Hand-over after the visit to a cell builder who sells small welding cells from a catalogue to job shops and training workshops.

They want a six-axis arc welding robot on its own floor track, so that one arm can serve two tables. They expect to sell 200 a year. Controller, amplifiers and welding source stand in their own cabinets.

**Work**
- 6 kg at the flange, torch included, its centre of mass up to 80 mm beyond the flange and 60 mm off its axis.
- Wrist centre 1.4 m from the arm's upright axis, at heights of 0.7 to 1.1 m; at least 150° of turn each way.
- Main joints 180°/s, wrist joints 360°/s.
- At least 1.0 m of track travel, at 0.8 m/s.
- Torch tip repeats within ±0.1 mm.
- Two shifts; 15,000 hours before a joint is overhauled.

**Site**
- Track within 2.8 by 0.9 m of floor. The whole unit under 450 kg, for the customers' small forklifts.
- Spatter and grinding dust, 5 to 40 °C, inside a fence.

**Must fit**
- Tool flange ISO 9409-1-40-4-M6.
- 1.2 mm wire, M6 contact tips, argon mix at 1 bar, torch cable with an M12 end.
- 200 V three-phase amplifiers.
- ISO 10218-1.

**What annoys them today**
- Trainees drive torches into clamps. A knock must stop the cell and leave the torch usable.
- A broken cable in the arm means days of dismantling. They want it changed with the joints left together.

**Money**
- Works cost about €22,000 without cabinets. Tooling has to be paid back within the first 400 units.

**Design reasoning**

### What the arm and track must carry
I share out the moving mass as lower arm 17, elbow 16, forearm 7 and wrist 3 kg, plus 6 kg of load. Stretched level, the shoulder holds (17×0.38 + 16×0.76 + 7×1.16 + 3×1.40 + 6×1.60)×9.81 = 398 N m. I add about 7% for what this rough split leaves out, and size on 425 N m. About the upright axis, 160 mm further back, that grows by 49×9.81×0.16 to about 500 N m, which the track must take sideways.

### A long lower arm
The shoulder stands 160 mm forward of the upright axis and 885 mm above the floor. The forearm is 638 mm long and lies 140 mm above the elbow axis, so elbow to wrist centre is 653 mm. A 600 mm lower arm would reach only 1.39 m at a height of 1.1 m, and would be dead straight there, where a weld can't be steered. With 760 mm the arm reaches 1.56 m at that height and still has a bend in it at 1.4 m.

### Rack, rails and a motor hung behind
A toothed belt is the cheap way to drive the carriage. A 50 mm steel-cord belt has a stiffness of about 2 MN per unit strain. With 1.2 m of belt on each side, 900 N moves the carriage 0.27 mm, so after each stop it would swing past ±0.1 mm before it settles. I take a module 2 rack and a 32-tooth pinion on a 10:1 planetary reducer.

The 1 kW motor gives 3.2×10×0.9/0.032 = 900 N. That accelerates the 217 kg carriage and arm at 4.1 m/s². At 3,000 rpm the carriage runs at 1.0 m/s.

Stacked on the reducer, the motor would stand 628 mm above the floor, in the way of an arm turned back over the track. A 1:1 belt lets it hang down through the carriage, and the drive ends at 483 mm.

Two size 30 rails 248 mm apart turn 500 N m into about 2 kN a block, even if the pair under the arm takes it all, against a rating of 38.7 kN. Bellows would burn and take length, so the track stays open. The blocks have steel scrapers, and a felt pinion oils the rack, whose teeth still have to be specified as hardened.

### Stopping inside 2.8 metres
The length allows 1,200 mm of travel with 165 mm of overrun at each end. The limit switches trip 145 mm before the buffers, and the drive needs 95 mm to stop from 1 m/s. If everything fails, two rubber buffers stop the carriage in about 25 mm with 14 kN.

### Beams and feet
Steel tube of 200 by 100 by 8 would weigh 171 kg for the 4.8 m of beam. My aluminium extrusion weighs about 86 kg and brings slots and screw cores with it. Steel would take the unit from 391 to about 476 kg, over the limit.

The feet are 360 mm apart, so the weight rights the unit with 391×9.81×0.18 = 690 N m about the pad centres. The stretched arm uses 500, and a hard shoulder stop can add 1,030 − 425 = 605. Spending the whole spare floor width on the feet gives only about 920 N m. The feet are therefore anchored.

### Six joints
Cycloidal reducers drive J1 to J3, because they take shocks and their own bearings carry the links. Strain wave units keep the wrist slim.

| Joint | Needed, N m | Rated drive, N m | Top speed |
|---|---|---|---|
| J1 | acceleration only | 230 | 210°/s |
| J2 | 425 | 490 | 210°/s |
| J3 | about 115 | 230 | 210°/s |
| J4 | 12.7 | 15.6 | 420°/s |
| J5 | 12.7 | 15 | 420°/s |
| J6 | 3.5 | 10 | 620°/s |

J2's figure is 4.8×(26/18)×89×0.8 = 494 N m. Its spur pair sets the motor 22 mm off the axis. For J4 and J5 the load hangs 190 mm from the wrist centre: 6×9.81×0.19 = 11.2 N m, plus about 1.5 for the wrist itself. Above 3,000 rpm the motors' torque falls, so top speed is for light moves.

The J5 and J6 motors lie across the forearm, 138 and 225 mm behind the wrist centre, and drive by belts. On the wrist itself they would widen the part that must enter a fixture.

Every motor has a brake. J1 to J3 also have mechanical stops: a steel blade that bends, and nylon pads that crush. Both are renewed through openings in the housings.

### A torch that gives way
A sprung sensor in the mount yields at 10 N m, which is about 31 N at the nozzle, 326 mm away. It tilts by up to 6°, opens the stop circuit and returns to its seat. Dowels fix the angle of each joint in the mount, and a tang keys the neck. Laminate, PTFE, silicone and ceramic keep the welding current off the arm and the nozzle.

### Processes for 200 a year
Spread over 400 units, dies for castings this size would eat the tooling money. Base, swivel table and turret are sand cast in iron, which is cheap and sits low. The links from the shoulder outwards are sand-cast aluminium A356. Patterns need 1.1° of draft, rounded cores and stock on milled faces. Both joint faces of the lower arm are cut in one set-up, so that the axes stay parallel.

Plates are laser-cut, and hubs, caps and shafts are turned. Only the turret cover and the two like forearm covers are moulded, in ABS, since their shape would cost more by hand.

Motors, reducers, rails, bearings, seals, energy chain, sensors and feet are bought.

### Cables inside the arm
Motor and encoder cables looped outside the joints would catch on fixtures and burn. One harness runs from a connector on the base to the elbow, coiled round J1, J2 and J3 and tied on both sides of each. A second one serves the wrist and parts from it at two plug pairs in the elbow. Hatches at base, shoulder, elbow and roll housing open the loops, and finished plugs pass every hole. An energy chain feeds the carriage, and a short hose takes oil to the felt pinion. The customer's weld lead, gas hose and wire conduit run outside, clamped to the back of the lower arm, to a wire feeder on the elbow; its torch cable ends at the torch's M12 inlet. Short leads to the J2, J3 and J4 motors and to the torch sensor lie outside too.

Without the hatch in the roll housing, forearm and housing would have to come off to wind the wrist's coil round J4. Its window is 64 by 58 mm, and 37 mm are free between the roll shaft and the housing's screws, so fingers can lead a new harness round the shaft. The housing also carries the forearm's bearing, with (7×0.24 + 3×0.48 + 6×0.68)×9.81/0.107 = 660 N. A whole tube gives way by about 0.0026 mm under that. The window takes a sixth of the wall; even if it took half the stiffness, the nozzle 1 m away would sink by only 0.0026×1/0.107 = 0.024 mm more, and by as much at every return.

### Building and servicing it
The beams are dowelled together first, then come master rail, rack, blocks and carriage. The second rail is tightened behind the moving carriage, so that it takes its line from the first. Base, turret, lower arm and elbow follow, with the harness laid from the base up. Wrist and forearm are built on a bench and slid onto the roll shaft. Torch and zero-setting come last.

### Check against the brief
- **Load 6 kg:** met on rated torque at J1 and J3 to J6; at J2 it hangs on the reducer, below. The wire feeder isn't in J2's 425 N m: the motor has 490−425 = 65 N m left, or 8.7 kg at 0.76 m, so the buyer must name its weight.
- **Reach:** met, 1.56 m at both heights. Turn: met, ±170°.
- **Joint speeds:** met as top speeds, 210°/s and at least 420°/s; with full load at full reach, J2 and J5 can't hold even the speeds asked for continuously. Their torque over a work cycle must prove low enough, or both need larger motors.
- **Track:** met, 1,200 mm at 1.0 m/s.
- **Repeatability:** to be tested. The rack's mesh alone has 0.08 mm of backlash, so the play of all drives must be added up first.
- **15,000 hours:** to be tested. J2's reducer is listed at 573 N m, but J1's, of the same frame, at 412. At the lower figure I estimate 19,000 hours. The supplier must confirm the rating, or J2 needs the next frame. That estimate needs a stated work cycle, and the wrist's reducers need one too.
- **Floor:** met, 2.47 by 0.78 m with anchor lugs and tray stands.
- **Mass:** met by calculation at about 391 kg, though my budget was 351; to be weighed.
- **Spatter, dust and temperature:** to be tested. The open rack is the weak spot, and needs a cover if grit reaches its mesh.
- **Flange, wire, tip, gas, torch cable and 200 V supply:** met with four M6 on 40 mm, liner and M6 tip for 1.2 mm wire, M12 inlet and 200 V motors; the gas way has yet to be leak-tested at 1 bar.
- **ISO 10218-1:** to be assessed. The wrist joints have software limits only. J1's stop can't be set to a smaller range, so J1 needs an adjustable one or a safety-rated limit in the controller.
- **Torch knocks:** missed at full track speed, where the nozzle can give way by 326×sin 6° = 34 mm but the carriage needs 95 mm to stop. Near clamps the controller must therefore slow the torch, which isn't set up yet. From 0.25 m/s the carriage stops within 95×0.25 = 24 mm, but a nozzle hit end-on, 95 mm off the pivot, gives only 95×sin 6° = 10 mm. The sensor must also yield lengthways, or the limit drop below 0.1 m/s; how far the arm's joints run on is to be tested.
- **Harness change with the joints together:** to be tested, for the arm's harness and for the wrist's.
- **Cost and tooling:** not costed. Sand castings, laser-cut plates, bought drives and only two moulds serve them. Works cost and tooling must be worked out before release, casting patterns and extrusion dies included.

design.py (build123d, millimetres) builds the pieces and their assembly, and ends with product, the parts list, where each made piece names the folder of its shop programs. Its other words: bodies: what moves as one, the first standing still; joins: how the copies of a body hold; joints: a tree, each at 0 in the pose drawn; holds_by: the pair that keeps a setting, or hand, or load; stops: copies that meet at the end of a range; couples: gears, screws, belts and cables; followers: pushed along until they touch; order: each copy with the way it comes from, and how far; show: about six seconds of the product at work; stands: false if it is held, hung or bolted down; mounted: what a wall, door or bench holds; yearly: how many are made in a year; spec: the ratings, loads, sizes and flows of such a product; drives: what moves each axis; tools: tool points with their payload; harnesses: wires and cables with their ends, holds and runs, cut to length. Part 1 of 6:

FILE: design.py
"""Six-axis arc welding robot, 6 kg, on a rack-driven floor track."""
import functools
import math
from collections import namedtuple

from build123d import *


# ---- Axes and links. The arm's pieces have x along the link, y across it and z toward the near side.
BASE_Z = 345  # the base's face above the floor
J2_X, J2_UP = 160, 540
LOWER_L, J4_UP, FORE_L, FLANGE_W = 760, 140, 638, 100
LEAN, RISE = 15.5, 6
J1_RANGE = (-170, 170)
J2_RANGE = (-155 - LEAN, 90 - LEAN)
J3_RANGE = (-83 + LEAN - RISE, 170 + LEAN - RISE)
J4_RANGE, J5_RANGE, J6_RANGE = (-180, 180), (-50, 230), (-360, 360)
OVERRUN = 2  # degrees from a software limit to its mechanical stop
DRAFT = 1.1
SLOPE = math.tan(math.radians(DRAFT))
LEAD = 0.5  # lead-in chamfers
EDGE_BREAK = 0.4  # on cut edges that a hand meets
SLOT_PLAY = 0.1  # of its diameter each way, along the slot of a dowel that only sets an angle
FIT = 0.04  # play of a spigot in its bore
CLOSE = 0.02  # play where two bearings must line up, or the tool point hangs on it
N7 = 0.015  # a bearing's seat is so much under its size
LIGHT_FIT = 0.005  # a miniature bearing (C3) is so much tight on one ring, and slides on the other with as much play

# ---- Base and swivel table
FOOT_W, FOOT_T, DRUM_R, DRUM_H = 340, 26, 166, 150.3
RIM_R, RIM_T, TABLE_T, TURRET_Z = 184, 11, 28, 525

# ---- Turret
BOX_X, BOX_H, BOX_REAR_H, BOX_BREAK, BOX_CHIN = 187, 124, 108, -45, 22
BOX_Z, TOWER_NEAR, TOWER_FAR, TURRET_PARTING = 130, 98, -19.5, 10  # widths
FACET_X, FACET_DROP = 124, 22
HEAD_R, J2_Y = 98, BASE_Z + J2_UP - TURRET_Z
HOOD = [(-194, 90), (61, 90), (61, 161), (-38, 161), (-70, 133), (-194, 133)]
HOOD_Z, HOOD_CORNER, HOOD_WALL = 108, 22, 3  # width
J2_CASE = [(0, 0, 96), (-64, -92, 32), (32, -114, 32)]
J2_CASE_T, J2_CASE_ROUND = 70, 19  # thickness

# ---- Lower arm
ARM_R, KINK, BOW = 64.5, 237, 43
ARM_IN, ARM_PARTING, ARM_OUT, ARM_BELLY = 105, 115, 180, 194  # widths
ARM_ROUND, DISC_R, J2_DISC, J3_DISC = 9, 72, 97, 101
PANEL_R, PANEL_L, RAMP = 54, 212, 30

# ---- Elbow
ELBOW_R, ELBOW_BACK, BARREL_R, BARREL_REAR, BARREL_FRONT, ROLL_FRONT = 76, -67, 67.5, 81, 169, 276
ELBOW_FAR, ELBOW_PARTING, WEB_Z, CHEST_Z, ELBOW_NEAR = 0.5, 36, 86, 98, 99.3  # widths
CHEST = [(-66, 150), (59, 73), (175, 73), (175, 207), (-66, 207)]  # the cable box on the near side
LUGS, LUG_W = [(-69, -1, 224), (41, 79, 234)], 30  # seats for a wire feeder: from, to, top
J4_SEAT = [(-ELBOW_PARTING, -31.5), (30, -30), (30, 30), (-ELBOW_PARTING, 31.5)]
J3_CASE, J3_CASE_T = [(0, 0, 75), (60, 56, 12), (-56, 56, 12)], 61  # thickness

# ---- Forearm and wrist, measured from the wrist centre
NECK_X, NECK_D, NECK_END, FORE_START, FORE_R = ROLL_FRONT + 1 - FORE_L, 78, -313, -303, 46
FORE_Z, FORK_Z, FORK_X = 58, 44.5, -100  # widths
NECK_BOSS_R, NECK_BOSS_Z = 16, 46  # half round, on each side of the neck
SIDE_R, SIDE_TOP_R, SIDE_TOP_FROM, SIDE_TOP_END, SIDE_H, SIDE_SKIRT, SIDE_WALL = 42, 31, -267, -6, 26, 9, 2.5
WRIST_R, WRIST_NECK_R, WRIST_D, WRIST_COLLAR, WRIST_FACE, WRIST_END = 38, 35, 84, 44, 52, 87

# ---- Bought drives. A servo: square frame, length, pilot, bolt circle, screw, shaft, its length, key (0: a flat), encoder cap,
# the way its sockets face, how far they stand behind the flange, and whether they are sealed ones, as on the motors that lie in the open.
Servo = namedtuple("Servo", "frame length pilot pcd screw shaft reach key cap mouth sockets sealed")
TRACK_MOTOR = Servo(80, 180, 70, 90, 5, 19, 29, 6, 68, (0, -1, 0), 70, True)
J1_MOTOR = Servo(80, 165, 70, 90, 5, 19, 35, 0, 68, (0, 0, -1), 91, False)
J2_MOTOR = Servo(120, 165, 80, 130, 8, 16, 28, 5, 96, (0, 0, 1), 122, True)
J3_MOTOR = Servo(105, 140, 70, 115, 6, 14, 30, 0, 80, (0, 0, 1), 100, True)
J4_MOTOR = Servo(60, 92, 50, 70, 4, 11, 30, 4, 0, (0, 0, -1), 16, True)
WRIST_MOTOR = Servo(40, 96, 30, 46, 3, 8, 21, 0, 0, (0, -1, 0), 53, False)
# A cycloidal reducer: flange and its thickness, bolt circle, screw, spigot, carrier, output height, output bolt circle, screw, pilot, input gear
Cycloid = namedtuple("Cycloid", "od flange pcd screw body carrier out out_pcd out_screw pilot gear")
LARGE = Cycloid(159, 20, 145, 6, 130, 116, 20, 72, 10, 40, 28)  # J1 and J2
SMALL = Cycloid(133, 16, 122, 5, 110, 98, 18, 50, 8, 32, 22)  # J3
SPIGOT, CARRIER_PROUD = 10, 12  # behind a cycloidal reducer's flange
RING_CORD, RING_STEP = 2, (2.7, 1.55)  # O-ring and its groove
SEAL_W = 7
PILOT_L, PILOT_GAP = 3, 1.5  # a pilot in a reducer's output, and the room for the O-ring under it
HUB_PIN, CLAMP_RING_T = (6, 16), 5  # a dowel in each face of a hub, and the steel ring under its screws
ROLL_OD, ROLL_FLANGE, ROLL_PCD, ROLL_BODY, ROLL_DEPTH, ROLL_OUT, ROLL_IN = 95, 8, 84, 74, 25.5, 19, -31.5  # strain wave unit 20
ROLL_OUT_D, ROLL_OUT_PCD, ROLL_IN_D, ROLL_IN_PCD, ROLL_TUBE, ROLL_BORE = 62, 46, 34, 27.5, 26, 21
UNIT_OD, UNIT_FLANGE, UNIT_PCD, UNIT_BODY, UNIT_L, UNIT_OUT_D, UNIT_OUT_PCDS, UNIT_PILOT = 72, 7, 65, 58, 30, 42, (17, 27), 44  # strain wave unit 17
TAIL_BEARING, SHAFT_BEARING, WRIST_BEARING, ROLL_BEARING = (6, 13, 5), (8, 16, 5), (25, 37, 7), (75, 95, 10)  # 686, 688, 6805 and 6815
Belt = namedtuple("Belt", "pitch width tooth land back flange")
HTD3, HTD5, PULLEY_TEETH = Belt(3, 6, 1.15, 0.38, 0.8, 1.5), Belt(5, 15, 2.05, 0.57, 1.2, 1.5), 24
J2_TEETH, J2_MOTOR_WAY = (18, 26), 254  # module 1: pinion and wheel
MITRE_TEETH, MITRE_BACK = 20, 22  # module 1

# ---- Inside the arm, all
BASE_FLOOR, DRUM_WALL, SEAT_R, SEAT_Z, BASE_BOLTS = 12, 9, 85, 75, 260
BASE_PINS = [(-100, -155), (100, 155)]
INLET_Z, INLET_WINDOW = 30, (82, 35)  # the cut-out for a size 16B housing
CUP_R, CUP_WALL, CUP_FLOOR, J1_STOP_R, J1_SLOT = 81, 12, 28, 140, (112, 30, 180, 215)
J1_DOG, BLADE_X, BLADE_T, BLADE_FOOT, BLADE_ROOT, BLADE_TOP = 12, 146, 15, (96, 48, 78), 32, 150  # the blade's foot: width, from, to
BASE_PAD_X, BASE_COVER, BASE_COVER_Z = 163, (112, 108, 3), 86  # a hatch at the drum's front and one at its back
BASE_WINDOWS = [(-42, 42, -44, 44), (-42, 42, -4, 44)]
TURRET_FLOOR, TURRET_WALL, HATCH, FLOOR_OPENING_R = 14, 9, (-165, 55, -85, 85), 163
# The room behind the facet, seen from above; beside it the tower's near wall runs on down to the floor
FACET_POCKET = [(30, TURRET_WALL - BOX_Z), (FACET_X - 5, TURRET_WALL - BOX_Z), (152, -TOWER_NEAR - 9), (152, -TOWER_NEAR), (30, -TOWER_NEAR)]
FACET_POCKET_TOP = 100
J2_HATCH, J2_HATCH_AT, J2_HATCH_LAND = (106, 70, 3), (-93.5, -37, 52), 10  # in the tower's back, beside the J2 coil
J3_HATCH_T, J3_HATCH_HALF, J3_HATCH_Z, J3_WINDOW = 2.5, 49, (38, 97), (-42, 42, 44, 91)  # under the elbow's drum, beside the J3 coil
ROLL_HATCH_T, ROLL_HATCH_HALF, ROLL_HATCH_Z, ROLL_WINDOW = 2.5, 42, (180, 252), (-32, 32, 187, 245)  # on the roll housing's near side, beside the J4 coil
TURRET_SCREWS = [(x, way * y) for x, y in ((130, 70), (40, 106), (-40, 106), (-110, 106)) for way in (-1, 1)]
TURRET_PINS = [(95, -60), (95, 60)]
J2_ROOM_R, J2_MOUTH_R, J2_SEAT, J3_ROOM_R, J3_SEAT = 87, 79, 0, 68, SMALL.flange
J2_LEAD_HOLE, TOWER_LEAD_HOLE, J3_LEAD_HOLE, LEAD_HOLE_D = (-6, -102), (-6, -111), (-41, 108), 30  # a finished M17 plug passes them
ARM_WALL, ARM_FLOOR, ARM_SEAT, ARM_MOUTH_R, HAND_HOLE, COVER_T = 8, 115, 117, 45, (62, 190, -33, 33), 3
ARM_SLOTS, ARM_TIE_ANGLE = [(57.5, 22, 0, 48), (50, 22, 0, 55)], 115
ELBOW_FLOOR, ROLL_SEAT, ROLL_PILOT, ROLL_WIRE_R, ROLL_WIRE_D, WRIST_BUNDLE = 43, 149.5, 127, 52.5, 15, 9
ROLL_WALL, ROLL_STUD_PCD, ROLL_SHAFT_D, JOURNAL_L, NECK_WIRE_R = 6, 112, 32, 15, 26.5
JOURNAL_D = ROLL_BEARING[0] - CLOSE  # g6: the forearm slides into this bearing, and the reducer's own locates it
NECK_SCREW_X, NECK_PIN_X, NECK_PIN_D, NECK_PIN_L, FORE_ROOM_X, FORE_WALL = -346, -329, 10, 60, -316, 6
J5_BELT, J6_BELT, PULLEY_Z, WRIST_SEAT = 138, 225, 67, 27
CAP_TOP, CROSS_BORE, SLEEVE_D, TRUNNION_D, TRUNNION_PCD = 64, 36, 24, 54, 45
SPINDLE_SEAL, FORK_SEAL = (10, 18, 4), (UNIT_BODY, 66, 4)  # lip seals under the two pulleys, and in the two gaps of the fork
WRIST_CORD, WRIST_STEP, CAP_RING_D = 1.5, (2.05, 1.15), 48  # the wrist's O-rings and their grooves
WRIST_PLUG, GREASE_R = 5, 17  # the wrist's grease plugs, and where their ways open onto a wave generator's bearing
TOOL_D, TOOL_PCD, TOOL_PILOT, TOOL_SEAL = 50, 40, 25, (50, 58, 4)  # ISO 9409-1-40-4-M6
BOARD, BOARD_CORNER, BOARD_AT, BOARD_UP = (80, 56, 1.6), 4.5, (-107, 42), 8
SADDLE_H, LOOP_R = 7, 114
# Mastering: a 5 mm pin goes through one link into the next at J1 straight ahead, J2 upright and J3 115 up from square;
# at J4, J5 and J6 a two-pin gauge bridges a hole on each side of the joint.
ZERO_PIN, GAUGE_PIN, J1_ZERO, J1_ZERO_Z, ZERO_R, ARM_ZERO_ANGLE, J3_ZERO = 5, (3, 5), (-128, -74), 136, 85, -15, 115
FELT_T = 2  # dust seals of the cable rooms at J1, J2 and J3, squeezed by 0.3
BASE_FELT, SHOULDER_FELT, ELBOW_FELT = (314, 326), (143, 155), (136, 147)
SIDE_SCREWS, CAP_SCREWS = [(x, way * 24.5) for x in (-252, -136) for way in (-1, 1)], [(-20, -24), (-20, 24), (18.5, 0)]
CHEST_SCREWS = [(-39, 180), (49, 182), (136, 182), (144, 138), (136, 97), (78, 96), (29, 118), (-13, 144)]

# ---- Torch: x off the J6 axis, z from the wrist centre
BRACKET_T, BRACKET_X, TORCH_W, ARM_X, BLOCK_X, TORCH_X = 17, 48, 36, (62, 73), 105, 133
HOLDER_R, HOLDER, BAND, BARREL_END, NUT_END = 23.5, (148, 208), (237, 247), 272, 309
SLEEVE_OD, NUT_D, NUT_FLATS, CORE_D, CORE_END, NECK_IN = 57, 39, 36, 24, 292, 18
HOLDER_BORE, SHANK_D, SHANK_L, SHOCK_PIVOT, SHOCK_BALL, SHOCK_TILT, SHOCK_PCD = 35, 36, 24, 226, 23, 6, 45.5  # the shock sensor's faces
TORCH_PIN, KEY_PIN, TANG = (4, 10), (5, 16), (6, 4)  # dowels of the mount, the ceramic pin that keys the core, and the neck's tang
TANG_PLAY = 0.06  # in the core's slot
JACKET_D, NECK_BEND_AT, NECK_BEND_R, NECK_ANGLE, NECK_RUN = 18, 337, 55, 45, 117
NECK_TUBE, NECK_BORE, NECK_LAP = 15, 9, 3  # the conductor inside the jacket, and how far it runs on into the ceramic
COLLAR_L, NOZZLE_SEAT_L, NOZZLE_L, NOZZLE_D = 14, 36, 28, 19.5

# ---- Track, about its own middle
TRACK_X, TRACK_Y, BEAM_L, TRAVEL = 10, -205, 1200, 600  # lengths
BEAM_W, BEAM_H, BEAM_X, BEAM_Z, PORT_Z, SLOT_Z = 85, 200, 97.5, 80, (137, 252), (178, 240)
BEAM_TOP, BEAM_SIDE = BEAM_Z + BEAM_H, BEAM_X + BEAM_W / 2
BEAM_WALLS = (16, 14, 6)  # top, bottom, sides
DATUM_H = 3  # the rib between the milled seats, which master rail and rack are pushed against
END_PLATE, END_CORNER, END_Z, BUFFER_Z = (290, 330, 12), 15, 73, 335
# Two buffers of 70 Shore A (570 N/mm together) stop 217 kg from 1 m/s, with the drive pushing at its peak, in 25 mm and with 14 kN.
BUFFER, BUFFER_STUD = 60, 10  # as long as they are thick
SIDE_PLATE, TIE_PLATE = (160, 114, 12), (200, 160, 6)
FOOT_X, PAD_D, BRACKET_W, STATIONS, UNDER_X = 180, 110, 100, (50 - BEAM_L, 0, BEAM_L - 50), 77.5
FOOT_BRACKET = [(25, 60), (219, 60), (219, 87), (153, 152), (BEAM_SIDE, 152), (BEAM_SIDE, BEAM_Z), (25, BEAM_Z)]
RAIL_X, RAIL_W, RAIL_H, RAIL_PITCH, BLOCK_H, BLOCK_YS = 124, 28, 26, 80, 45, (-380, 80)  # size 30 profile rail
# The left rail is the master, pushed against its rib. The right one stands free of its rib, and is tightened screw by screw behind the carriage as that is pushed along.
RAIL_L, RAIL_FLOAT, GAUGE_DOWEL = 2 * (BEAM_L - BUFFER - 5), 0.25, (8, 20)  # dowels in tie plates and end plates set the beams' gauge
RAIL_XS = (-RAIL_X, RAIL_X + RAIL_FLOAT)
CARRIAGE = (316, 750, 20)
# The limit switches trip 20 beyond TRAVEL and 145 before the buffers. From 1 m/s the drive stops the carriage in 95; the brake alone brings it onto the buffers at 0.4 m/s.
STROKE = BEAM_L - BUFFER - CARRIAGE[1] / 2
MODULE, PINION_TEETH, PINION_L, PINION_FACE, PINION_BORE, PINION_Z = 2, 32, 65, 24, 32, 282
RACK_TEETH, RACK_W, RACK_PITCH, RACK_HOLE_X = 314, 25, 150, 79
FELT_TEETH, FELT_AHEAD, RACK_AHEAD, OILER_X = 18, 40, 22, 90  # a felt pinion oils the rack; it and the rack's middle lie so many teeth from the drive
DRIVE_X, DRIVE_Y, TRACK_BELT = -24, -490, 140  # from the J1 axis
BELT_SWING = 7.5  # degrees: the motor hangs between the beams, beside the rack
MOUNT, GEARBOX_D, GEARBOX_H, GEARBOX_NECK, GEARBOX_PILOT = (124, 170, 12), 116, 91, 91, 80
CASE_W, CASE_H, CASE_FLOOR = 112, 32, 8
CHAIN_X, CHAIN_W, CHAIN_H, CHAIN_Z, CHAIN_END, CHAIN_RUN = -364, 116, 63, 60, -110, STROKE / 2 + 30
TRAY_X, TRAY_W, TRAY_H, TRAY_L, TRAY_T, TRAY_LIP = -378, 160, 107, 1040, 2, 15
TRAY_FLARE = (4, 30)  # the walls open by so much over so much of their height, to lead the chain in
STAND_X, STAND_W, STAND_SPAN, STAND_B, PLATE_T = -381, 190, 312, 50, 6
FLAG_L, FLAG_H, FLAG_W, FLAG_T = 200, 96, 52, 3
FLAG_RAMP, FLAG_RAMP_L, FLAG_RAMP_X, FLAG_NECK = 30, 56, (28, 48), 5  # a tab at each end, turned up to the height of the rollers
SWITCH_Y, SWITCH_Z, HOME_X, HOME_Y, HOME_SHELF = TRAVEL + FLAG_L / 2 + 50, 206, 170, 130, 231

# ---- Where the links stand
SIDE = Rot(90, 0, 0)
FLIP = Rot(180, 0, 0)
UPRIGHT = Rot(-90, 0, 0)  # z along y
ACROSS = Rot(0, 90, 0)  # z along x
OUTWARD = Rot(90, 90, 0)  # z along x, x along y, y up
HANDS = [Location(), Rot(0, 0, 180)]  # right and left
BASE = Pos(0, 0, BASE_Z)
TABLE = Pos(0, 0, TURRET_Z)
TURRET = TABLE * SIDE
SHOULDER = TURRET * Pos(J2_X, J2_Y)
LOWER = SHOULDER * Rot(0, 0, 90 + LEAN)
ELBOW = LOWER * Pos(LOWER_L, 0) * Rot(0, 0, RISE - 90 - LEAN)
ROLL_IN_ELBOW = Pos(0, J4_UP) * Rot(0, 90, 0)  # z along the forearm, x toward the far side
ROLL = ELBOW * ROLL_IN_ELBOW
WRIST = ELBOW * Pos(FORE_L, J4_UP)
TOOL = WRIST * SIDE  # z out of the flange, from the wrist centre
KINK_ANGLE = math.degrees(math.atan2(BOW, KINK))
ARM_ENDS = [Rot(0, 0, KINK_ANGLE), Pos(LOWER_L, 0) * Rot(0, 0, 180 - KINK_ANGLE)]  # x along each end of the lower arm


# ======== Features that many pieces share ========
PITCH = {3: 0.5, 4: 0.7, 5: 0.8, 6: 1, 8: 1.25, 10: 1.5, 12: 1.75, 14: 2, 16: 2, 24: 3}
CLEARANCE = {3: 3.4, 4: 4.5, 5: 5.5, 6: 6.6, 8: 9, 10: 11, 14: 15.5, 16: 18}
HEAD = {3: 5.5, 4: 7, 5: 8.5, 6: 10, 8: 13, 10: 16, 12: 18, 14: 21, 16: 24}  # ISO 4762
KEY = {3: 2.5, 4: 3, 5: 4, 6: 5, 8: 6, 10: 8, 12: 10, 14: 12, 16: 14}
CUT = Mode.SUBTRACT
Holes = namedtuple("Holes", "kind face points d depth through top_d top_depth")
PinSlot = namedtuple("PinSlot", "face ends depth")


def level(z):
    """A face that looks up, at that height."""
    return Pos(0, 0, z)


def under(z):
    """A face that looks down; its y runs the other way."""
    return Pos(0, 0, z) * FLIP


def polar(r, angle, centre=(0, 0)):
    return centre[0] + r * math.cos(math.radians(angle)), centre[1] + r * math.sin(math.radians(angle))


def ring(pcd, count, start=0, centre=(0, 0)):
    return [polar(pcd / 2, start + 360 * k / count, centre) for k in range(count)]


def grid(xs, ys):
    return [(x, y) for x in xs for y in ys]


def over(points):
    """The same points on a face that looks down."""
    return [(x, -y) for x, y in points]


def tapped(face, points, m, depth, through=False):
    return Holes("tap", face, points, m, depth, through, 0, 0)


def plain(face, points, d, depth, through=True):
    return Holes("drill", face, points, d, depth, through, 0, 0)


def reamed(face, points, d, depth, through=False):
    return Holes("ream", face, points, d, depth, through, 0, 0)


def slotted(face, datum, point, d, depth):
    """A dowel's slot, H7 across. It points at the dowel or pilot that locates the piece, so their distance may stray."""
    angle = math.degrees(math.atan2(point[1] - datum[1], point[0] - datum[0]))
    return PinSlot(face, [(*polar(way * SLOT_PLAY * d, angle, point), d / 2) for way in (-1, 1)], depth)


def clear(face, points, m, depth, sunk=0):
    """Clearance holes, counterbored for a cap screw's head if sunk."""
    return Holes("drill", face, points, CLEARANCE[m], depth, True, HEAD[m] + 1 if sunk else 0, sunk)


def countersunk(face, points, m, depth):
    return Holes("sink", face, points, CLEARANCE[m], depth, True, 2.24 * m, 0)


def gauge_hole(face):
    return reamed(face, [(0, 0)], *GAUGE_PIN)


def places(holes):
    """Where the head of a screw bears in each of the holes."""
    return [holes.face * Pos(x, y, -holes.top_depth) for x, y in holes.points]


def spun(profile):
    """A solid of revolution about z through the points (r, z)."""
    return Solid.revolve(Face(Wire.make_polygon([(r, 0, z) for r, z in profile])), 360, Axis.Z)


def turned(profile, mode=Mode.ADD, at=Location()):
    add(at * spun(profile), mode=mode)


def rod(d, z0, z1, mode=Mode.ADD, at=Location()):
    add(at * Pos(0, 0, min(z0, z1)) * Solid.make_cylinder(d / 2, abs(z1 - z0)), mode=mode)


def block(x0, x1, y0, y1, z0, z1, mode=Mode.ADD, at=Location()):
    add(at * Pos(x0, y0, z0) * Solid.make_box(x1 - x0, y1 - y0, z1 - z0), mode=mode)


def prism(face, z0, z1, mode=Mode.ADD, at=Location()):
    add(at * Solid.extrude(Pos(0, 0, z0) * face, (0, 0, z1 - z0)), mode=mode)


def bore(face, d, depth):
    """A seat with its lead-in."""
    turned([(0, 1), (d / 2 + LEAD, 1), (d / 2 + LEAD, 0), (d / 2, -LEAD), (d / 2, -depth), (0, -depth)], CUT, face)


def drill(*groups):
    for h in groups:
        r, top = h.d / 2, h.top_d / 2
        mouth = [(top, 3), (top, -h.top_depth), (r, -h.top_depth)] if h.top_depth else [(top, 0), (r, r - top)] if top else [(r, 0)]
        end = [(r, -h.depth), (0, -h.depth)]
        if h.kind in ("tap", "ream") and not h.through:  # the drill goes on past the tap or reamer
            core, more = (r - PITCH[h.d] / 2, 2 * PITCH[h.d]) if h.kind == "tap" else (r, 1)
            end = [(r, -h.depth), (core, -h.depth)] * (core < r) + [(core, -h.depth - more), (0, -h.depth - more - core * math.tan(math.radians(20)))]
        tool = spun([(0, mouth[0][1]), *mouth, *end])
        add([h.face * Pos(x, y) * tool for x, y in h.points], mode=CUT)


def cut_slot(*slots):
    for slot in slots:
        prism(outline(slot.ends), -slot.depth, 0, CUT, slot.face)


def break_outline(plate):
    """Chamfers the cut edges of a flat blank."""
    chamfer(plate.faces().filter_by(Axis.Z).edges(), EDGE_BREAK)


def corners(points, r=0):
    """The circles that round a polygon's corners (x, y) or (x, y, radius), given anticlockwise."""
    out = []
    for before, here, after in zip(points[-1:] + points[:-1], points, points[1:] + points[:1]):
        p, radius = Vector(*here[:2]), here[2] if len(here) > 2 else r
        a, b = (Vector(*before[:2]) - p).normalized(), (Vector(*after[:2]) - p).normalized()
        centre = p + (a + b).normalized() * radius / math.sin(math.radians(a.get_angle(b)) / 2)
        out.append((centre.X, centre.Y, math.copysign(radius, b.cross(a).Z)))
    return out


def tangents(circles):
    """The straight edges from each circle (x, y, r) to the next; r is negative in a hollow corner."""
    out = []
    for (x0, y0, r0), (x1, y1, r1) in zip(circles, circles[1:] + circles[:1]):
        angle = math.degrees(math.atan2(y1 - y0, x1 - x0) - math.acos((r0 - r1) / math.hypot(x1 - x0, y1 - y0)))
        out.append((polar(r0, angle, (x0, y0)), polar(r1, angle, (x1, y1))))
    return out


def inset(circles, by):
    return [(x, y, r - by) for x, y, r in circles]


def outline(circles):
    """The face inside the circles and their tangents."""
    lines, edges = tangents(circles), []
    for (a, b), (c, _) in zip(lines, lines[1:] + lines[:1]):
        edges.append(Edge.make_line(a, b))
        if math.dist(b, c) > 1e-6:
            edges.append(Edge.make_tangent_arc(b, Vector(b) - Vector(a), c))
    return Face(Wire(edges))


def polygon(points):
    return Face(Wire.make_polygon(points))


def oblong(x0, x1, y0, y1, r):
    return corners([(x0, y0), (x1, y0), (x1, y1), (x0, y1)], r)


def disc(r):
    return Face(Wire.make_circle(r))


def arc_slot(r, width, start, end):
    h, mid = width / 2, (start + end) / 2
    return Face(Wire([
        Edge.make_three_point_arc(polar(r + h, start), polar(r + h, mid), polar(r + h, end)),
        Edge.make_three_point_arc(polar(r + h, end), polar(h, end + 90, polar(r, end)), polar(r - h, end)),
        Edge.make_three_point_arc(polar(r - h, end), polar(r - h, mid), polar(r - h, start)),
        Edge.make_three_point_arc(polar(r - h, start), polar(h, start - 90, polar(r, start)), polar(r + h, start))]))


def drafted(face, z0, z1, edge=0, draft=DRAFT):
    """A cast pad that narrows from z0 to z1, where its edge is rounded."""
    with BuildPart() as pad:
        extrude(face if face.normal_at().Z > 0 else -face, amount=abs(z1 - z0), taper=draft)
        if edge:
            fillet(pad.faces().sort_by(Axis.Z)[-1].edges(), edge)
    return Pos(0, 0, z0) * (pad.part if z1 > z0 else pad.part.mirror(Plane.XY))


def cushion(face, z0, z1, edge=3):
    """A block of a core, rounded at both ends so that the casting has fillets."""
    with BuildPart() as core:
        prism(face, z0, z1)
        fillet(core.edges().filter_by(Plane.XY), edge)
    return core.part


def root_fillet(r, z, size):
    """Where a round boss meets its floor; size is negative if the boss hangs."""
    with BuildPart() as blend:
        turned([(r - 2, z), (r + abs(size), z), (r + abs(size), z + size), (r - 2, z + size)])
        with Locations(level(z + size)):
            Torus(r + abs(size) - 0.2, abs(size) + 0.01, mode=CUT)
    return blend.part


# ======== The outer bodies of the castings and covers. "stock" is what the foundry adds to faces that are machined. ========
def base_body(stock=0):
    with BuildPart() as body:
        add(drafted(outline(oblong(-FOOT_W / 2, FOOT_W / 2, -FOOT_W / 2, FOOT_W / 2, 22)), -3, FOOT_T, 2))
        add(drafted(disc(DRUM_R), -3, DRUM_H + stock))
        add(drafted(outline(oblong(-62, 62, -FOOT_W / 2 - 13, -140, 6)), -3, 56, 3))  # connector pad
        half, low, high = BASE_COVER[0] / 2 + 3, BASE_COVER_Z - BASE_COVER[1] / 2 - 3, BASE_COVER_Z + BASE_COVER[1] / 2 + 1
        for hand in HANDS:  # the pads of the hatches
            add(hand * drafted(outline(oblong(140, BASE_PAD_X + 5.5, -half, half, 5)), -3, high))
            if not stock:
                block(BASE_PAD_X, 200, -half, half, low, DRUM_H, CUT, hand)
        if not stock:
            block(-200, 200, -FOOT_W / 2 - 10, 200, 0, 200, Mode.INTERSECT)
    return body.part


def table_body():
    with BuildPart() as body:
        with BuildSketch(Plane.XZ):
            with BuildLine():
                shoulder = (RIM_R - RIM_T * SLOPE, RIM_T - TABLE_T)
                Polyline((RIM_R - 15, 0), (0, 0), (0, -TABLE_T), (RIM_R, -TABLE_T), shoulder, (shoulder[0] - 1, shoulder[1]))
                RadiusArc((shoulder[0] - 1, shoulder[1]), (RIM_R - 15, 0), -19)
            make_face()
        revolve(axis=Axis.Z)
        add([drafted(disc(CUP_R), -TABLE_T, J1_OUT, 3), root_fillet(CUP_R, -TABLE_T, -5)])
    return body.part


TOWER = [(J2_X, J2_Y, HEAD_R), (J2_X - HEAD_R + 14, 84, 14), (BOX_X - 17, 84, 14)]
TURRET_BOX = corners([(-BOX_X, -6), (BOX_X - BOX_CHIN - 6, -6), (BOX_X, BOX_CHIN), (BOX_X, BOX_H), (BOX_BREAK, BOX_H, 60), (-BOX_X, BOX_REAR_H)], 7)


@functools.cache
def turret_body(stock=0):
    with BuildPart() as body:
        for side in (1, -1):
            add(drafted(outline(TURRET_BOX), TURRET_PARTING, side * BOX_Z, 3))
        back = J2_X - HEAD_R
        add(drafted(polygon([(back - 20, BOX_H + 2), (BOX_X + 10, BOX_H - FACET_DROP - 3), (BOX_X + 10, BOX_H + 20), (back - 20, BOX_H + 20)]), BOX_Z + 1, TOWER_NEAR - 12), mode=CUT)
        prism(polygon([(FACET_X, BOX_Z), (BOX_X + 6, TOWER_NEAR + 2), (BOX_X + 6, BOX_Z + 5), (FACET_X, BOX_Z + 5)]), -BOX_H, 10, CUT, SIDE)
        add(drafted(outline(TOWER), TURRET_PARTING, TOWER_NEAR, 10))
        add(drafted(outline(TOWER), TURRET_PARTING, TOWER_FAR))
        if not stock:
            split(bisect_by=Plane.ZX)
    return body.part


def hood_body(wall=0):
    (x0, y0), (x1, _), (_, y1) = HOOD[:3]
    plan = corners([(x0, -HOOD_Z, 6), (x1, -HOOD_Z), (x1, HOOD_Z), (x0, HOOD_Z, 6)], HOOD_CORNER)
    with BuildPart() as body:
        add(UPRIGHT * drafted(outline(inset(plan, wall)), y0 - wall, y1))
        prism(polygon([(x1 + 1, y1 - wall), *[(x + wall / 3, y - wall) for x, y in HOOD[3:5]], (x0 - 1, HOOD[5][1] - wall), (x0 - 1, y1 + 1), (x1 + 1, y1 + 1)]), -HOOD_Z, HOOD_Z, CUT)
        fillet(body.edges().filter_by(Axis.Z).sort_by_distance((*HOOD[4], 0))[0], HOOD_WALL / 2 + wall)
    return body.part


def arm_outline(by=0):
    half = math.radians(KINK_ANGLE / 2)
    centres = lambda r: [(KINK + r * math.tan(half), BOW - r), (LOWER_L - KINK - r * math.tan(half), BOW - r)]
    a, b = centres(ARM_R + 40)
    return inset([(0, 0, ARM_R), (*a, -40), (*b, -40), (LOWER_L, 0, ARM_R), *[(*c, ARM_R) for c in centres(0)[::-1]]], by)


def panel_outline(by=0):
    return inset([(0, 0, PANEL_R), (PANEL_L - 14, 14 - PANEL_R, 14), (PANEL_L - 14, PANEL_R - 14, 14)], by)


# The belly falls to the covers in two rounded blends, whose crests are parallel
BELLY_CRESTS = [ARM_ENDS[0] * Pos(PANEL_L, -10) * Rot(0, 0, -2 * KINK_ANGLE), ARM_ENDS[1] * Pos(PANEL_L + 2 + RAMP, 0)]


@functools.cache
def lower_arm_body(stock=0):
    plan = outline(arm_outline())
    with BuildPart() as belly:
        add(drafted(plan, ARM_PARTING, ARM_BELLY, ARM_ROUND))
        with BuildSketch(mode=Mode.PRIVATE) as blend:
            with BuildLine():
                TangentArc((0, ARM_BELLY), (-RAMP - 1, ARM_OUT - 1), tangent=(-1, -0.1))
                Polyline((-RAMP - 1, ARM_OUT - 1), (-RAMP - 9, ARM_OUT - ARM_ROUND - 3), (-RAMP - 9, 0), (-LOWER_L / 2, 0), (-LOWER_L / 2, ARM_BELLY + 1), (10, ARM_BELLY + 1), (0, ARM_BELLY))
            make_face()
        for crest in BELLY_CRESTS:
            prism(blend.face(), -200, 200, CUT, crest * SIDE)
        add(ARM_ENDS[0] * drafted(outline(panel_outline(-4)), ARM_BELLY + 1, ARM_OUT - 1, draft=10), mode=CUT)  # the lower cover is let into the blend
    with BuildPart() as body:
        add(drafted(plan, ARM_PARTING, ARM_OUT, ARM_ROUND))
        add(belly.part)
        add(drafted(plan, ARM_PARTING, ARM_IN, ARM_ROUND))
        for end, face in zip(ARM_ENDS, (J2_DISC, J3_DISC)):
            add(end * drafted(disc(DISC_R), ARM_PARTING, ARM_PARTING + 8, 7))
            add(end * drafted(disc(DISC_R), ARM_PARTING, face - stock))
    return body.part


@functools.cache
def elbow_body(stock=0):
    front, top, low = BARREL_FRONT + 12, CHEST[-1][1], J4_UP - BARREL_R - 2
    throat = [(0, 0, ELBOW_R), (122, low - 32, -32)]
    with BuildPart() as barrel:  # round on the far side, and flat from its middle to the parting
        flank = BARREL_R + ELBOW_PARTING * SLOPE + 0.02
        prism(outline([(0, 0, BARREL_R), (-ELBOW_PARTING, flank, 0), (-ELBOW_PARTING, -flank, 0)]), BARREL_REAR - 5, front)
        split(bisect_by=Plane((0, 0, BARREL_REAR + 2), z_dir=(-SLOPE, 0, 1)))
        fillet([e for e in barrel.faces().sort_by(Axis.Z)[0].edges() if e.center().X > 1 - ELBOW_PARTING], 12)
    with BuildPart() as body:
        add(drafted(outline([*throat, (front, low + 10, 10), (front, top - 12, 10), (ELBOW_BACK + 10, top - 12, 10), (ELBOW_BACK - 40, 90, -40)]), ELBOW_PARTING, WEB_Z, 8))
        add(drafted(outline([*throat, (front, low + 10, 10), (front, 88, 10), (BARREL_REAR + 6, 88, 10), (-36, 80, -10), (ELBOW_BACK + 8, 60, 10)]), ELBOW_PARTING, ELBOW_FAR))
        add(drafted(disc(ELBOW_R - 1.5), WEB_Z - 12, ELBOW_NEAR + stock))
        add(drafted(outline(chest_outline(0, 9)), ELBOW_PARTING, CHEST_Z - 3, 6))
        add(drafted(outline(chest_outline(10, 5)), CHEST_Z - 5, CHEST_Z))  # the raised land of the cover
        for x0, x1, y in LUGS:
            add(drafted(outline(oblong(x0, x1, top - 4, y + 3, 3)), ELBOW_PARTING, ELBOW_PARTING + LUG_W, 2))
            if not stock:
                block(x0 - 1, x1 + 1, y, y + 4, 0, CHEST_Z, CUT)
        add(ROLL_IN_ELBOW * barrel.part)
        prism(polygon(J4_SEAT), BARREL_REAR, BARREL_REAR + 5, at=ROLL_IN_ELBOW)
        block(BARREL_FRONT + stock, 300, 0, 300, -100, 120, CUT)
    return body.part


def fore_outline(r, start, end=0, corner=0):
    return [(end, 0, r), (start + corner, r - corner, corner), (start + corner, corner - r, corner)]


@functools.cache
def forearm_body():
    section = lambda x, z, y, r: Plane.YZ.offset(x) * outline(oblong(-y, y, -z, z, r))
    with BuildPart() as body:
        prism(outline(fore_outline(FORE_R, FORE_START)), -FORE_Z, FORE_Z)
        fillet([e for e in body.edges() if abs(e.center().Z) > FORE_Z - 1 and e.center().X > FORE_START + 1], 4)
        loft([section(NECK_X, NECK_D / 2, NECK_D / 2, NECK_D / 2 - 4), section(NECK_END, FORE_Z - 3, FORE_R, 4), section(FORE_START, FORE_Z, FORE_R, 4)], ruled=True)
        for way in (1, -1):
            add(Pos(NECK_X + 0.5, 0) * drafted(disc(NECK_BOSS_R), 0, way * NECK_BOSS_Z, 1).split(Plane.YZ))
        for way in (1, -1):  # the fork's gap opens from the parting
            add(SIDE * drafted(outline(oblong(FORK_X, 80, -FORK_Z - 0.5, FORK_Z + 0.5, 8)), way * (FORE_R + 1), 0), mode=CUT)
    return body.part


def side_cover_body(wall=0):
    """With a wall it is the cover's room, whose corners are rounded."""
    foot, skirt = [outline(inset(fore_outline(SIDE_R, FORE_START + 1, 0, 4 + wall), wall + draft)) for draft in (0, 0.2)]
    top = outline(inset(fore_outline(SIDE_TOP_R, SIDE_TOP_FROM, SIDE_TOP_END, 3 + wall), wall / 2))
    with BuildPart() as body:
        loft([Pos(0, 0, -wall) * foot, Pos(0, 0, SIDE_SKIRT - wall / 2) * skirt, Pos(0, 0, SIDE_H - wall) * top], ruled=True)
        if wall:
            fillet(body.edges().filter_by(Plane.XY).filter_by_position(Axis.Z, 0, SIDE_H), wall / 2)
    return body.part


def wrist_body():
    with BuildPart() as body:
        rod(2 * WRIST_R, -WRIST_D / 2, WRIST_D / 2)
        turned([(0, 0), (WRIST_NECK_R, 0), (WRIST_NECK_R, WRIST_COLLAR - 0.5), (WRIST_D / 2, WRIST_COLLAR), (WRIST_D / 2, WRIST_FACE), (0, WRIST_FACE)], at=SIDE)
    return body.part


# ======== Base, table and turret ========
J1_OUT = BASE_Z + SEAT_Z + LARGE.flange + LARGE.out - TURRET_Z  # the reducer's output face, from the table's top
J1_MOTOR_Z = J1_OUT + CUP_FLOOR
INLET = Pos(0, -FOOT_W / 2 - 10, INLET_Z) * SIDE


def flange_ring(unit):
    return ring(unit.pcd, 16, 11.25)


def output_ring(unit):
    return ring(unit.out_pcd, 8, 22.5)


def hub_pin_hole(face, unit):
    return reamed(face, [(unit.out_pcd / 2, 0)], HUB_PIN[0], HUB_PIN[1] / 2 + 1)


def hub_pin_slot(face, unit):
    return slotted(face, (0, 0), (unit.out_pcd / 2, 0), HUB_PIN[0], HUB_PIN[1] / 2 + 0.5)


def motor_ring(motor):
    return ring(motor.pcd, 4, 45)


def seal_od(unit):
    return {28: 40, 22: 35}[unit.gear]  # DIN 3760


def reducer_seat(face, unit):
    """The bore for a reducer's spigot, with a step for its O-ring."""
    bore(face, unit.body + FIT, CARRIER_PROUD + 1)
    rod(unit.body + 2 * RING_STEP[0], -RING_STEP[1], 1, CUT, face)


def motor_seat(face, motor, unit, through):
    bore(face, motor.pilot + FIT, 4)
    bore(face * level(-4), seal_od(unit), SEAL_W + 1)
    rod(unit.gear + 2, -through, 0, CUT, face)


BASE_BOLT_HOLES = clear(level(FOOT_T), grid(*[(-BASE_BOLTS / 2, BASE_BOLTS / 2)] * 2), 16, FOOT_T, 2)
BASE_PIN_HOLE, BASE_PIN_SLOT = reamed(under(0), over(BASE_PINS[:1]), 10, 13), slotted(under(0), *over(BASE_PINS), 10, 13)
BASE_SEAT_HOLES = tapped(level(SEAT_Z), flange_ring(LARGE), LARGE.screw, 13)
BASE_TIE_HOLES = tapped(under(0), over([polar(LOOP_R, -50), polar(138, -56)]), 4, BASE_FLOOR, True)  # a tie saddle and the earth screw
BASE_GREASE_PORT = tapped(under(0), [(0, 0)], 8, BASE_FLOOR, True)  # the outlet
BASE_ZERO_HOLE = reamed(level(J1_ZERO_Z), [J1_ZERO], ZERO_PIN, 10)
INLET_HOLES = tapped(INLET, grid((-51.5, 51.5), (-16, 16)), 4, 10)  # size 16B bulkhead housing
BASE_PADS = [hand * Pos(BASE_PAD_X, 0, BASE_COVER_Z) * OUTWARD for hand in HANDS]
BASE_COVER_HOLES = countersunk(level(BASE_COVER[2]), grid(*[(7 - side / 2, side / 2 - 7) for side in BASE_COVER[:2]]), 4, BASE_COVER[2])
BASE_COVER_THREADS = [tapped(face, BASE_COVER_HOLES.points, 4, 9) for face in BASE_PADS]
# J1's stop: the head of an M12 screw under the table meets a soft steel blade, which bears the drive's peak torque (5 kN) unharmed and yields at about 18 kN.
# A run-in at full speed, reach and load (435 J) bends it by 25 mm, or 10 degrees of J1; the screw shears at 61 kN. A bent blade is seen and changed through the hatches.
BLADE = Pos(-BLADE_X, 0) * OUTWARD
BLADE_THREADS = tapped(level(BLADE_T), grid((-36, 0, 36), [sum(BLADE_FOOT[1:]) / 2]), 10, BLADE_T, True)
BASE_BLADE_HOLES = countersunk(BASE_PADS[1] * Pos(0, -BASE_COVER_Z), BLADE_THREADS.points, 10, BASE_PAD_X - BLADE_X)
BLADE_SEAT = [(9 - BLADE_X, way * BLADE_FOOT[0] / 2, 9) for way in (-1, 1)]


def base_room():
    inner = DRUM_R - DRUM_WALL
    with BuildPart() as room:
        add(drafted(disc(inner), DRUM_H + 4, BASE_FLOOR, 5))
        add([drafted(disc(SEAT_R), BASE_FLOOR - 1, SEAT_Z), root_fillet(SEAT_R, BASE_FLOOR, 5)], mode=CUT)
        add(drafted(disc(LARGE.body / 2 - 3), SEAT_Z + 4, BASE_FLOOR, 5))
        for face, half, top in ((BLADE_X - 3, 64, BLADE_FOOT[2]), (BLADE_X - BLADE_T, 50, BLADE_FOOT[1] + 3)):  # the blade's pad, and the ledge that it stands on
            add(drafted(outline(oblong(-inner - 8, -face, -half, half, 5)), BASE_FLOOR - 1, top), mode=CUT)
        add(Pos(*J1_ZERO) * drafted(disc(12), BASE_FLOOR - 1, J1_ZERO_Z), mode=CUT)
    return room.part


def make_base():
    with BuildPart() as base:
        add(base_body())
        add(base_room(), mode=CUT)
        reducer_seat(level(SEAT_Z), LARGE)
        w, h = INLET_WINDOW
        prism(outline(oblong(-w / 2, w / 2, -h / 2, h / 2, 8)), -34, 1, CUT, INLET)
        cut_slot(BASE_PIN_SLOT)
        drill(BASE_BOLT_HOLES, BASE_PIN_HOLE, BASE_SEAT_HOLES, BASE_TIE_HOLES, BASE_GREASE_PORT, BASE_ZERO_HOLE, INLET_HOLES)
        prism(outline(BLADE_SEAT), BLADE_FOOT[1], BLADE_FOOT[2] + 1, CUT)
        for face, window in zip(BASE_PADS, BASE_WINDOWS):
            prism(outline(oblong(*window, 10)), -15, 1, CUT, face)
        drill(*BASE_COVER_THREADS, BASE_BLADE_HOLES)
    return base.part


def make_base_cover():
    return flat_plate(BASE_COVER, 6, BASE_COVER_HOLES)


def make_stop_blade():
    width, low, high = BLADE_FOOT
    tip = J1_STOP_R * math.sin(math.radians(180 - J1_RANGE[1] - OVERRUN)) - HEAD[J1_DOG] / 2 - 0.5
    side = [(width / 2, low, 1), (width / 2, high, 3), (BLADE_ROOT / 2, high, 8), (tip, BLADE_TOP, 1)]
    with BuildPart() as blade:
        prism(outline(corners(side + [(-x, y, r) for x, y, r in side[::-1]])), 0, BLADE_T)
        drill(BLADE_THREADS)
    return blade.part


BOARD_HOLES = grid((4.5 - BOARD[0] / 2, BOARD[0] / 2 - 4.5), (4.5 - BOARD[1] / 2, BOARD[1] / 2 - 4.5))
CELL_AT = (-33, 2)  # the plus pin of a Keystone 2460 holder for an AA cell, and its two rivet holes
CELL_RIVETS = [(CELL_AT[0] + 2.75, CELL_AT[1] + 6), (CELL_AT[0] + 49.23, CELL_AT[1] - 6)]
TABLE_OUTPUT_HOLES = clear(level(J1_MOTOR_Z), output_ring(LARGE), 10, CUP_FLOOR, 14)
TABLE_MOTOR_HOLES = tapped(level(J1_MOTOR_Z), motor_ring(J1_MOTOR), J1_MOTOR.screw, 11)
TABLE_TURRET_HOLES = clear(under(-TABLE_T), TURRET_SCREWS, 10, TABLE_T, 11)
TABLE_PIN_HOLES = reamed(level(0), TURRET_PINS, 10, 13)
TABLE_BOARD_HOLES = tapped(Pos(*BOARD_AT), BOARD_HOLES, 3, 8)
TABLE_TOP_TIE = tapped(level(0), [(-32, -76)], 4, 9)
TABLE_LOW_TIE = tapped(under(-TABLE_T), over([polar(LOOP_R, 270)]), 4, 9)
TABLE_STOP_HOLE = tapped(under(-TABLE_T), [(J1_STOP_R, 0)], J1_DOG, 19)
TABLE_ZERO_HOLE = reamed(level(0), [J1_ZERO], ZERO_PIN, TABLE_T, True)
GREASE_WAY = level(J1_OUT + 9) * UPRIGHT * level(CUP_R)  # from the inlet beside the motor to the room under the shaft seal; its outer end is plugged
TABLE_GREASE_WAY = plain(GREASE_WAY, [(0, 0)], 6.8, CUP_R - LARGE.gear / 2, False)
TABLE_GREASE_PORTS = [tapped(level(J1_MOTOR_Z), [(0, 54)], 8, 17), tapped(GREASE_WAY, [(0, 0)], 8, 11)]


def table_room():
    return drafted(disc(CUP_R - CUP_WALL), 4, J1_MOTOR_Z, 4)


def make_swivel_table():
    with BuildPart() as table:
        add(table_body())
        add(table_room(), mode=CUT)
        lathe_shape(stepped((LARGE.pilot - FIT, J1_OUT - PILOT_L, J1_OUT + 1)))
        motor_seat(level(J1_MOTOR_Z), J1_MOTOR, LARGE, CUP_FLOOR + 4)
        prism(arc_slot(*J1_SLOT), -TABLE_T, 0, CUT)
        drill(TABLE_OUTPUT_HOLES, TABLE_MOTOR_HOLES, TABLE_TURRET_HOLES, TABLE_PIN_HOLES, TABLE_BOARD_HOLES, TABLE_TOP_TIE, TABLE_LOW_TIE, TABLE_STOP_HOLE)
        drill(TABLE_ZERO_HOLE, TABLE_GREASE_WAY, *TABLE_GREASE_PORTS)
    return table.part


ON_J2 = Pos(J2_X, J2_Y)

HOOD_REAR_X, HOOD_RIB_X = -150, 10 - BOX_X
# The cover's screws, with the height of the turret's roof and of the cover's top at them
HOOD_SCREWS = [(grid(xs, (15 - HOOD_Z, HOOD_Z - 15)), roof, top) for xs, roof, top in (((-28, 25), BOX_H, HOOD[2][1]), ([HOOD_REAR_X], BOX_REAR_H + 5, HOOD[5][1]))]
TOWER_SCREWS = [(82, 140), (176, 140), (82, 275), (208, 258)]
TURRET_FOOT_HOLES = tapped(SIDE, TURRET_SCREWS, 10, TURRET_FLOOR, True)
TURRET_PIN_HOLE, TURRET_PIN_SLOT = reamed(SIDE, TURRET_PINS[:1], 10, TURRET_FLOOR, True), slotted(SIDE, *TURRET_PINS, 10, TURRET_FLOOR + 0.5)
TURRET_FLANGE_HOLES = clear(ON_J2 * level(J2_SEAT + LARGE.out - 2), flange_ring(LARGE), LARGE.screw, LARGE.out - 2, LARGE.screw + 0.5)
TURRET_COVER_HOLES = tapped(level(TOWER_NEAR), TOWER_SCREWS, 4, 10, True)
TURRET_TIE_HOLES = [tapped(ON_J2 * level(J2_SEAT + LARGE.out - 2), [(-73, 0)], 4, 9), tapped(level(TOWER_FAR + 14), [(104, 175)], 4, 8)]
TURRET_LEAD_HOLE = plain(ON_J2 * under(TOWER_FAR), over([TOWER_LEAD_HOLE]), LEAD_HOLE_D, 13)
TURRET_HOOD_HOLES = [tapped(UPRIGHT * level(roof), points, 5, TURRET_WALL + 5, True) for points, roof, _ in HOOD_SCREWS]
TURRET_ZERO_HOLE = reamed(ON_J2 * level(TOWER_NEAR), [polar(ZERO_R, 90 + KINK_ANGLE + ARM_ZERO_ANGLE)], ZERO_PIN, 7)
TOWER_WINDOW = corners([(91, 138), (168, 138), (196, 252), (91, 252)], 14)
J2_HATCH_SEAT = ON_J2 * Pos(*J2_HATCH_AT) * Rot(0, -90, 0) * Rot(0, 0, 90)
J2_HATCH_RECESS, J2_WINDOW = [oblong(*[way * (side / 2 - by) for side in J2_HATCH[:2] for way in (-1, 1)], r) for by, r in ((-0.5, 8.5), (J2_HATCH_LAND, 12))]
J2_HATCH_HOLES = countersunk(level(J2_HATCH[2]), grid(*[(7.5 - side / 2, side / 2 - 7.5) for side in J2_HATCH[:2]]), 4, J2_HATCH[2])
J2_HATCH_THREADS = tapped(J2_HATCH_SEAT, J2_HATCH_HOLES.points, 4, 8, True)


def turret_room(prints=1):
    """The core: box, tower and the drum in which the harness winds round the J2 hub."""
    back, front, roof, near = TURRET_WALL + 2 - BOX_X, BOX_X - TURRET_WALL - 2, BOX_H - TURRET_WALL - 2, TOWER_NEAR - 10
    with BuildPart() as room:
        add(cushion(outline(inset(TOWER, 11)), TOWER_FAR + 10, near, 2.5))
        rod(22, TOWER_FAR, TOWER_FAR + 14, CUT, Pos(*TURRET_TIE_HOLES[1].points[0]))
        block(0, 300, J2_Y - HEAD_R + 2, 500, -50, 100, CUT)
        add(cushion(outline(corners([(back, TURRET_FLOOR), (HATCH[1] + 3, TURRET_FLOOR), (HATCH[1] + 3, roof), (BOX_BREAK, roof), (back, roof - BOX_H + BOX_REAR_H)], 5)), TURRET_WALL - BOX_Z, BOX_Z - TURRET_WALL))
        add(cushion(outline(corners([(30, TURRET_FLOOR), (front - 14, TURRET_FLOOR), (front, TURRET_FLOOR + 14), (front, roof), (30, roof)], 5)), TURRET_WALL - BOX_Z, near))
        add(UPRIGHT * cushion(outline(corners(FACET_POCKET, 4)), TURRET_FLOOR, FACET_POCKET_TOP))
        add(ON_J2 * cushion(disc(J2_ROOM_R), J2_SEAT + LARGE.out - 2, near))
        block(1 - J2_ROOM_R, -48, -HEAD_R - 10, 0, J2_SEAT + LARGE.out - 2, near, at=ON_J2)
        rod(2 * J2_MOUTH_R, near - 1, TOWER_NEAR + prints, at=ON_J2)
        prism(outline(TOWER_WINDOW), near - 1, TOWER_NEAR + prints)
        hatch = outline(oblong(*HATCH, 12))
        prism(hatch, TURRET_FLOOR + 1, BOX_H + prints, at=UPRIGHT)
        prism((hatch & disc(FLOOR_OPENING_R)).face(), -prints, TURRET_FLOOR + 1, at=UPRIGHT)  # the floor closes on the table's flat all round
    return room.part


def make_turret():
    with BuildPart() as turret:
        add(turret_body())
        add(turret_room(), mode=CUT)
        bore(ON_J2 * under(TOWER_FAR), LARGE.od + 1, J2_SEAT - TOWER_FAR)
        bore(ON_J2 * under(J2_SEAT), LARGE.body + FIT, LARGE.out)
        cut_slot(TURRET_PIN_SLOT)
        drill(TURRET_FOOT_HOLES, TURRET_PIN_HOLE, TURRET_FLANGE_HOLES, TURRET_COVER_HOLES, *TURRET_TIE_HOLES, TURRET_LEAD_HOLE, *TURRET_HOOD_HOLES, TURRET_ZERO_HOLE)
        prism(outline(J2_HATCH_RECESS), 0, 6, CUT, J2_HATCH_SEAT)
        prism(outline(J2_WINDOW), -9, 0, CUT, J2_HATCH_SEAT)
        drill(J2_HATCH_THREADS)
    return turret.part


def make_shoulder_hatch():  # lies flush; J2 turns the coil's tie on the arm past its window
    return flat_plate(J2_HATCH, 8, J2_HATCH_HOLES)


HOOD_HOLES = [clear(UPRIGHT * level(top), points, 5, top - roof + 13, top - roof - 5) for points, roof, top in HOOD_SCREWS]


def moulded_wells(*groups):
    """Screw holes at the bottom of drafted wells."""
    for h in groups:
        r, top, low = h.top_d / 2, h.top_depth + 1, h.depth - h.top_depth
        for place in places(h):
            turned([(0, top), (r + top * SLOPE, top), (r, 0), (h.d / 2, 0), (h.d / 2 + low * SLOPE * 0.6, -low), (0, -low)], CUT, place)


def hood_room():
    """Its corners are rounded with half the wall, and the root of the rib with a quarter."""
    ceiling = HOOD[5][1] - HOOD_WALL - 1
    with BuildPart() as room:
        add(hood_body(HOOD_WALL))
        fillet(room.edges().filter_by(Axis.Z).sort_by_distance((*HOOD[3], 0))[0], HOOD_WALL)
        fillet([e for e in room.edges() if e.bounding_box().min.Y > ceiling and not (abs(e.center().Z) < 1 and HOOD_REAR_X < e.center().X < 0)], HOOD_WALL / 2)
        rib = oblong(HOOD_RIB_X - 1.3, HOOD_RIB_X + 1.3, -HOOD_Z, HOOD_Z, 0)  # closes the room on the turret's roof, inside the overhang
        add(UPRIGHT * drafted(outline(rib), HOOD[5][1] - 1, BOX_REAR_H - 8), mode=CUT)
        fillet([e for e in room.edges() if abs(e.center().X - HOOD_RIB_X) < 2 and e.center().Y > BOX_REAR_H], HOOD_WALL / 4)
    return room.part


def make_turret_cover():
    with BuildPart() as cover:
        add(hood_body())
        add(hood_room(), mode=CUT)
        for points, roof, top in HOOD_SCREWS:
            add([UPRIGHT * Pos(x, y) * drafted(disc(8.3), top - 1, roof - 5) for x, y in points])
        block(-200, 100, 0, BOX_REAR_H - 2, -BOX_Z, BOX_Z, CUT)
        add(turret_body(), mode=CUT)
        moulded_wells(*HOOD_HOLES)
    return cover.part


TOWER_COVER_HOLES = countersunk(level(COVER_T), TOWER_SCREWS, 4, COVER_T)


def make_tower_cover():  # with its screws out it swings forward round the arm's boss, and opens the tower
    with BuildPart() as cover:
        r = HEAD_R - 12
        prism(outline([(J2_X, J2_Y, r), (J2_X - r + 3, BOX_H + 5, 3), (173, BOX_H - 15, 3)]), 0, COVER_T)
        rod(2 * DISC_R + 5, 0, COVER_T, CUT, ON_J2)
        rod(ZERO_PIN + 3, 0, COVER_T, CUT, ON_J2 * Pos(*TURRET_ZERO_HOLE.points[0]))
        drill(TOWER_COVER_HOLES)
    return cover.part


def make_base_felt():
    return make_tube(*BASE_FELT, FELT_T)


def make_shoulder_felt():
    return make_tube(*SHOULDER_FELT, FELT_T)


def make_elbow_felt():
    return make_tube(*ELBOW_FELT, FELT_T)


# ======== Shoulder and elbow joints ========
J2_MOTOR_AT = polar(sum(J2_TEETH) / 2, J2_MOTOR_WAY)
J2_MOTOR_FACE, J3_MOTOR_FACE = Pos(*J2_MOTOR_AT) * under(-J2_CASE_T), under(-J3_CASE_T)
J2_CASE_WALL, J3_CASE_WALL, LUG_GAP = 20, 16, 2.5
J2_CASE_POCKET = [(-52, -99, 15), (28, -115, 16), (34, -97, 13)]
J2_WEEP = [(20, y, 2) for y in (30, J2_MOTOR.frame / 2 + 4)]  # a groove under the motor's flange drains the room behind the shaft seal
J2_CASE_LEAD_HOLE = plain(under(-J2_CASE_T), over([J2_LEAD_HOLE]), LEAD_HOLE_D, J2_CASE_WALL + 4)


def grease_ports(r, z):  # inlet and outlet, each midway between two reducer screws
    return [tapped(level(z) * Rot(0, 0, angle) * ACROSS * level(r + z * SLOPE + 0.2), [(0, 0)], 8, 24, True) for angle in (0, 180)]


J2_GREASE_PORTS, J3_GREASE_PORTS = grease_ports(J2_CASE[0][2], -38), grease_ports(J3_CASE[0][2], -17.5)


# A steel dog on the back of the reducer's carrier meets a lug of the gear case with a nylon pad, face to face. The pad bears the drive's peak torque (about 60 MPa);
# in a run-in at full speed it crushes without splinters (J2 by 8 mm, J3 by 2.5 mm), and is then renewed. For that the joint is turned until the pad
# looks at one of two plugged ports in the case's flanks: key and pad pass the port, while arm, reducer and motor stay in place and keep their mastering.
# A stop: its reducer, its angle on the carrier, the carrier's angle in the case at mid-travel, the joint's range, a pad's seat from the axis (across and along the pad), height,
# the pad's diameter and thickness, and its ports. These: thread, the y and z of their common axis, the x of their mouths, the plug's length
Stop, Ports = namedtuple("Stop", "unit at middle travel seat height d pad ports"), namedtuple("Ports", "m y z x plug")
J2_STOP = Stop(LARGE, 202.5, 90 + LEAN + KINK_ANGLE + sum(J2_RANGE) / 2, J2_RANGE, (45.5, 7.5), 25, 24, 18, Ports(36, -46, -38.5, 79, 15))
J3_STOP = Stop(SMALL, 45, 270 + LEAN - KINK_ANGLE - RISE - sum(J3_RANGE) / 2, J3_RANGE, (37, 7), 22, 20, 8, Ports(24, -37, -32, 57, 12))
PAD_WEB, PORT_PITCH = 3, 1.5
FLANK_ANGLE = 15  # of a dog's flanks to its middle plane: each pad points midway between the two screws, which share its blow


def port_mouths(stop):
    return [Pos(0, stop.ports.y, stop.ports.z) * hand * OUTWARD * level(stop.ports.x) for hand in HANDS]


def stop_ports(stop):
    m, _, _, x, plug = stop.ports
    for mouth in port_mouths(stop):
        rod(m + 1, 0, 30, CUT, mouth)
        rod(m, -plug - 2 * PORT_PITCH, 0, CUT, mouth)
        rod(m - PORT_PITCH, -x, 0, CUT, mouth)


def back_ring(unit):
    """The threads in the back of a reducer's carrier."""
    return ring(unit.carrier - 2 * unit.out_screw, 16, -11.25)


def pad_seats(stop):
    """The middle of each flank of a dog, z out of it."""
    across, along = stop.seat
    return [Rot(0, 0, way * FLANK_ANGLE) * Pos(across, way * along, stop.height - stop.d / 2) * Rot(-90 * way, 0, 0) for way in (1, -1)]
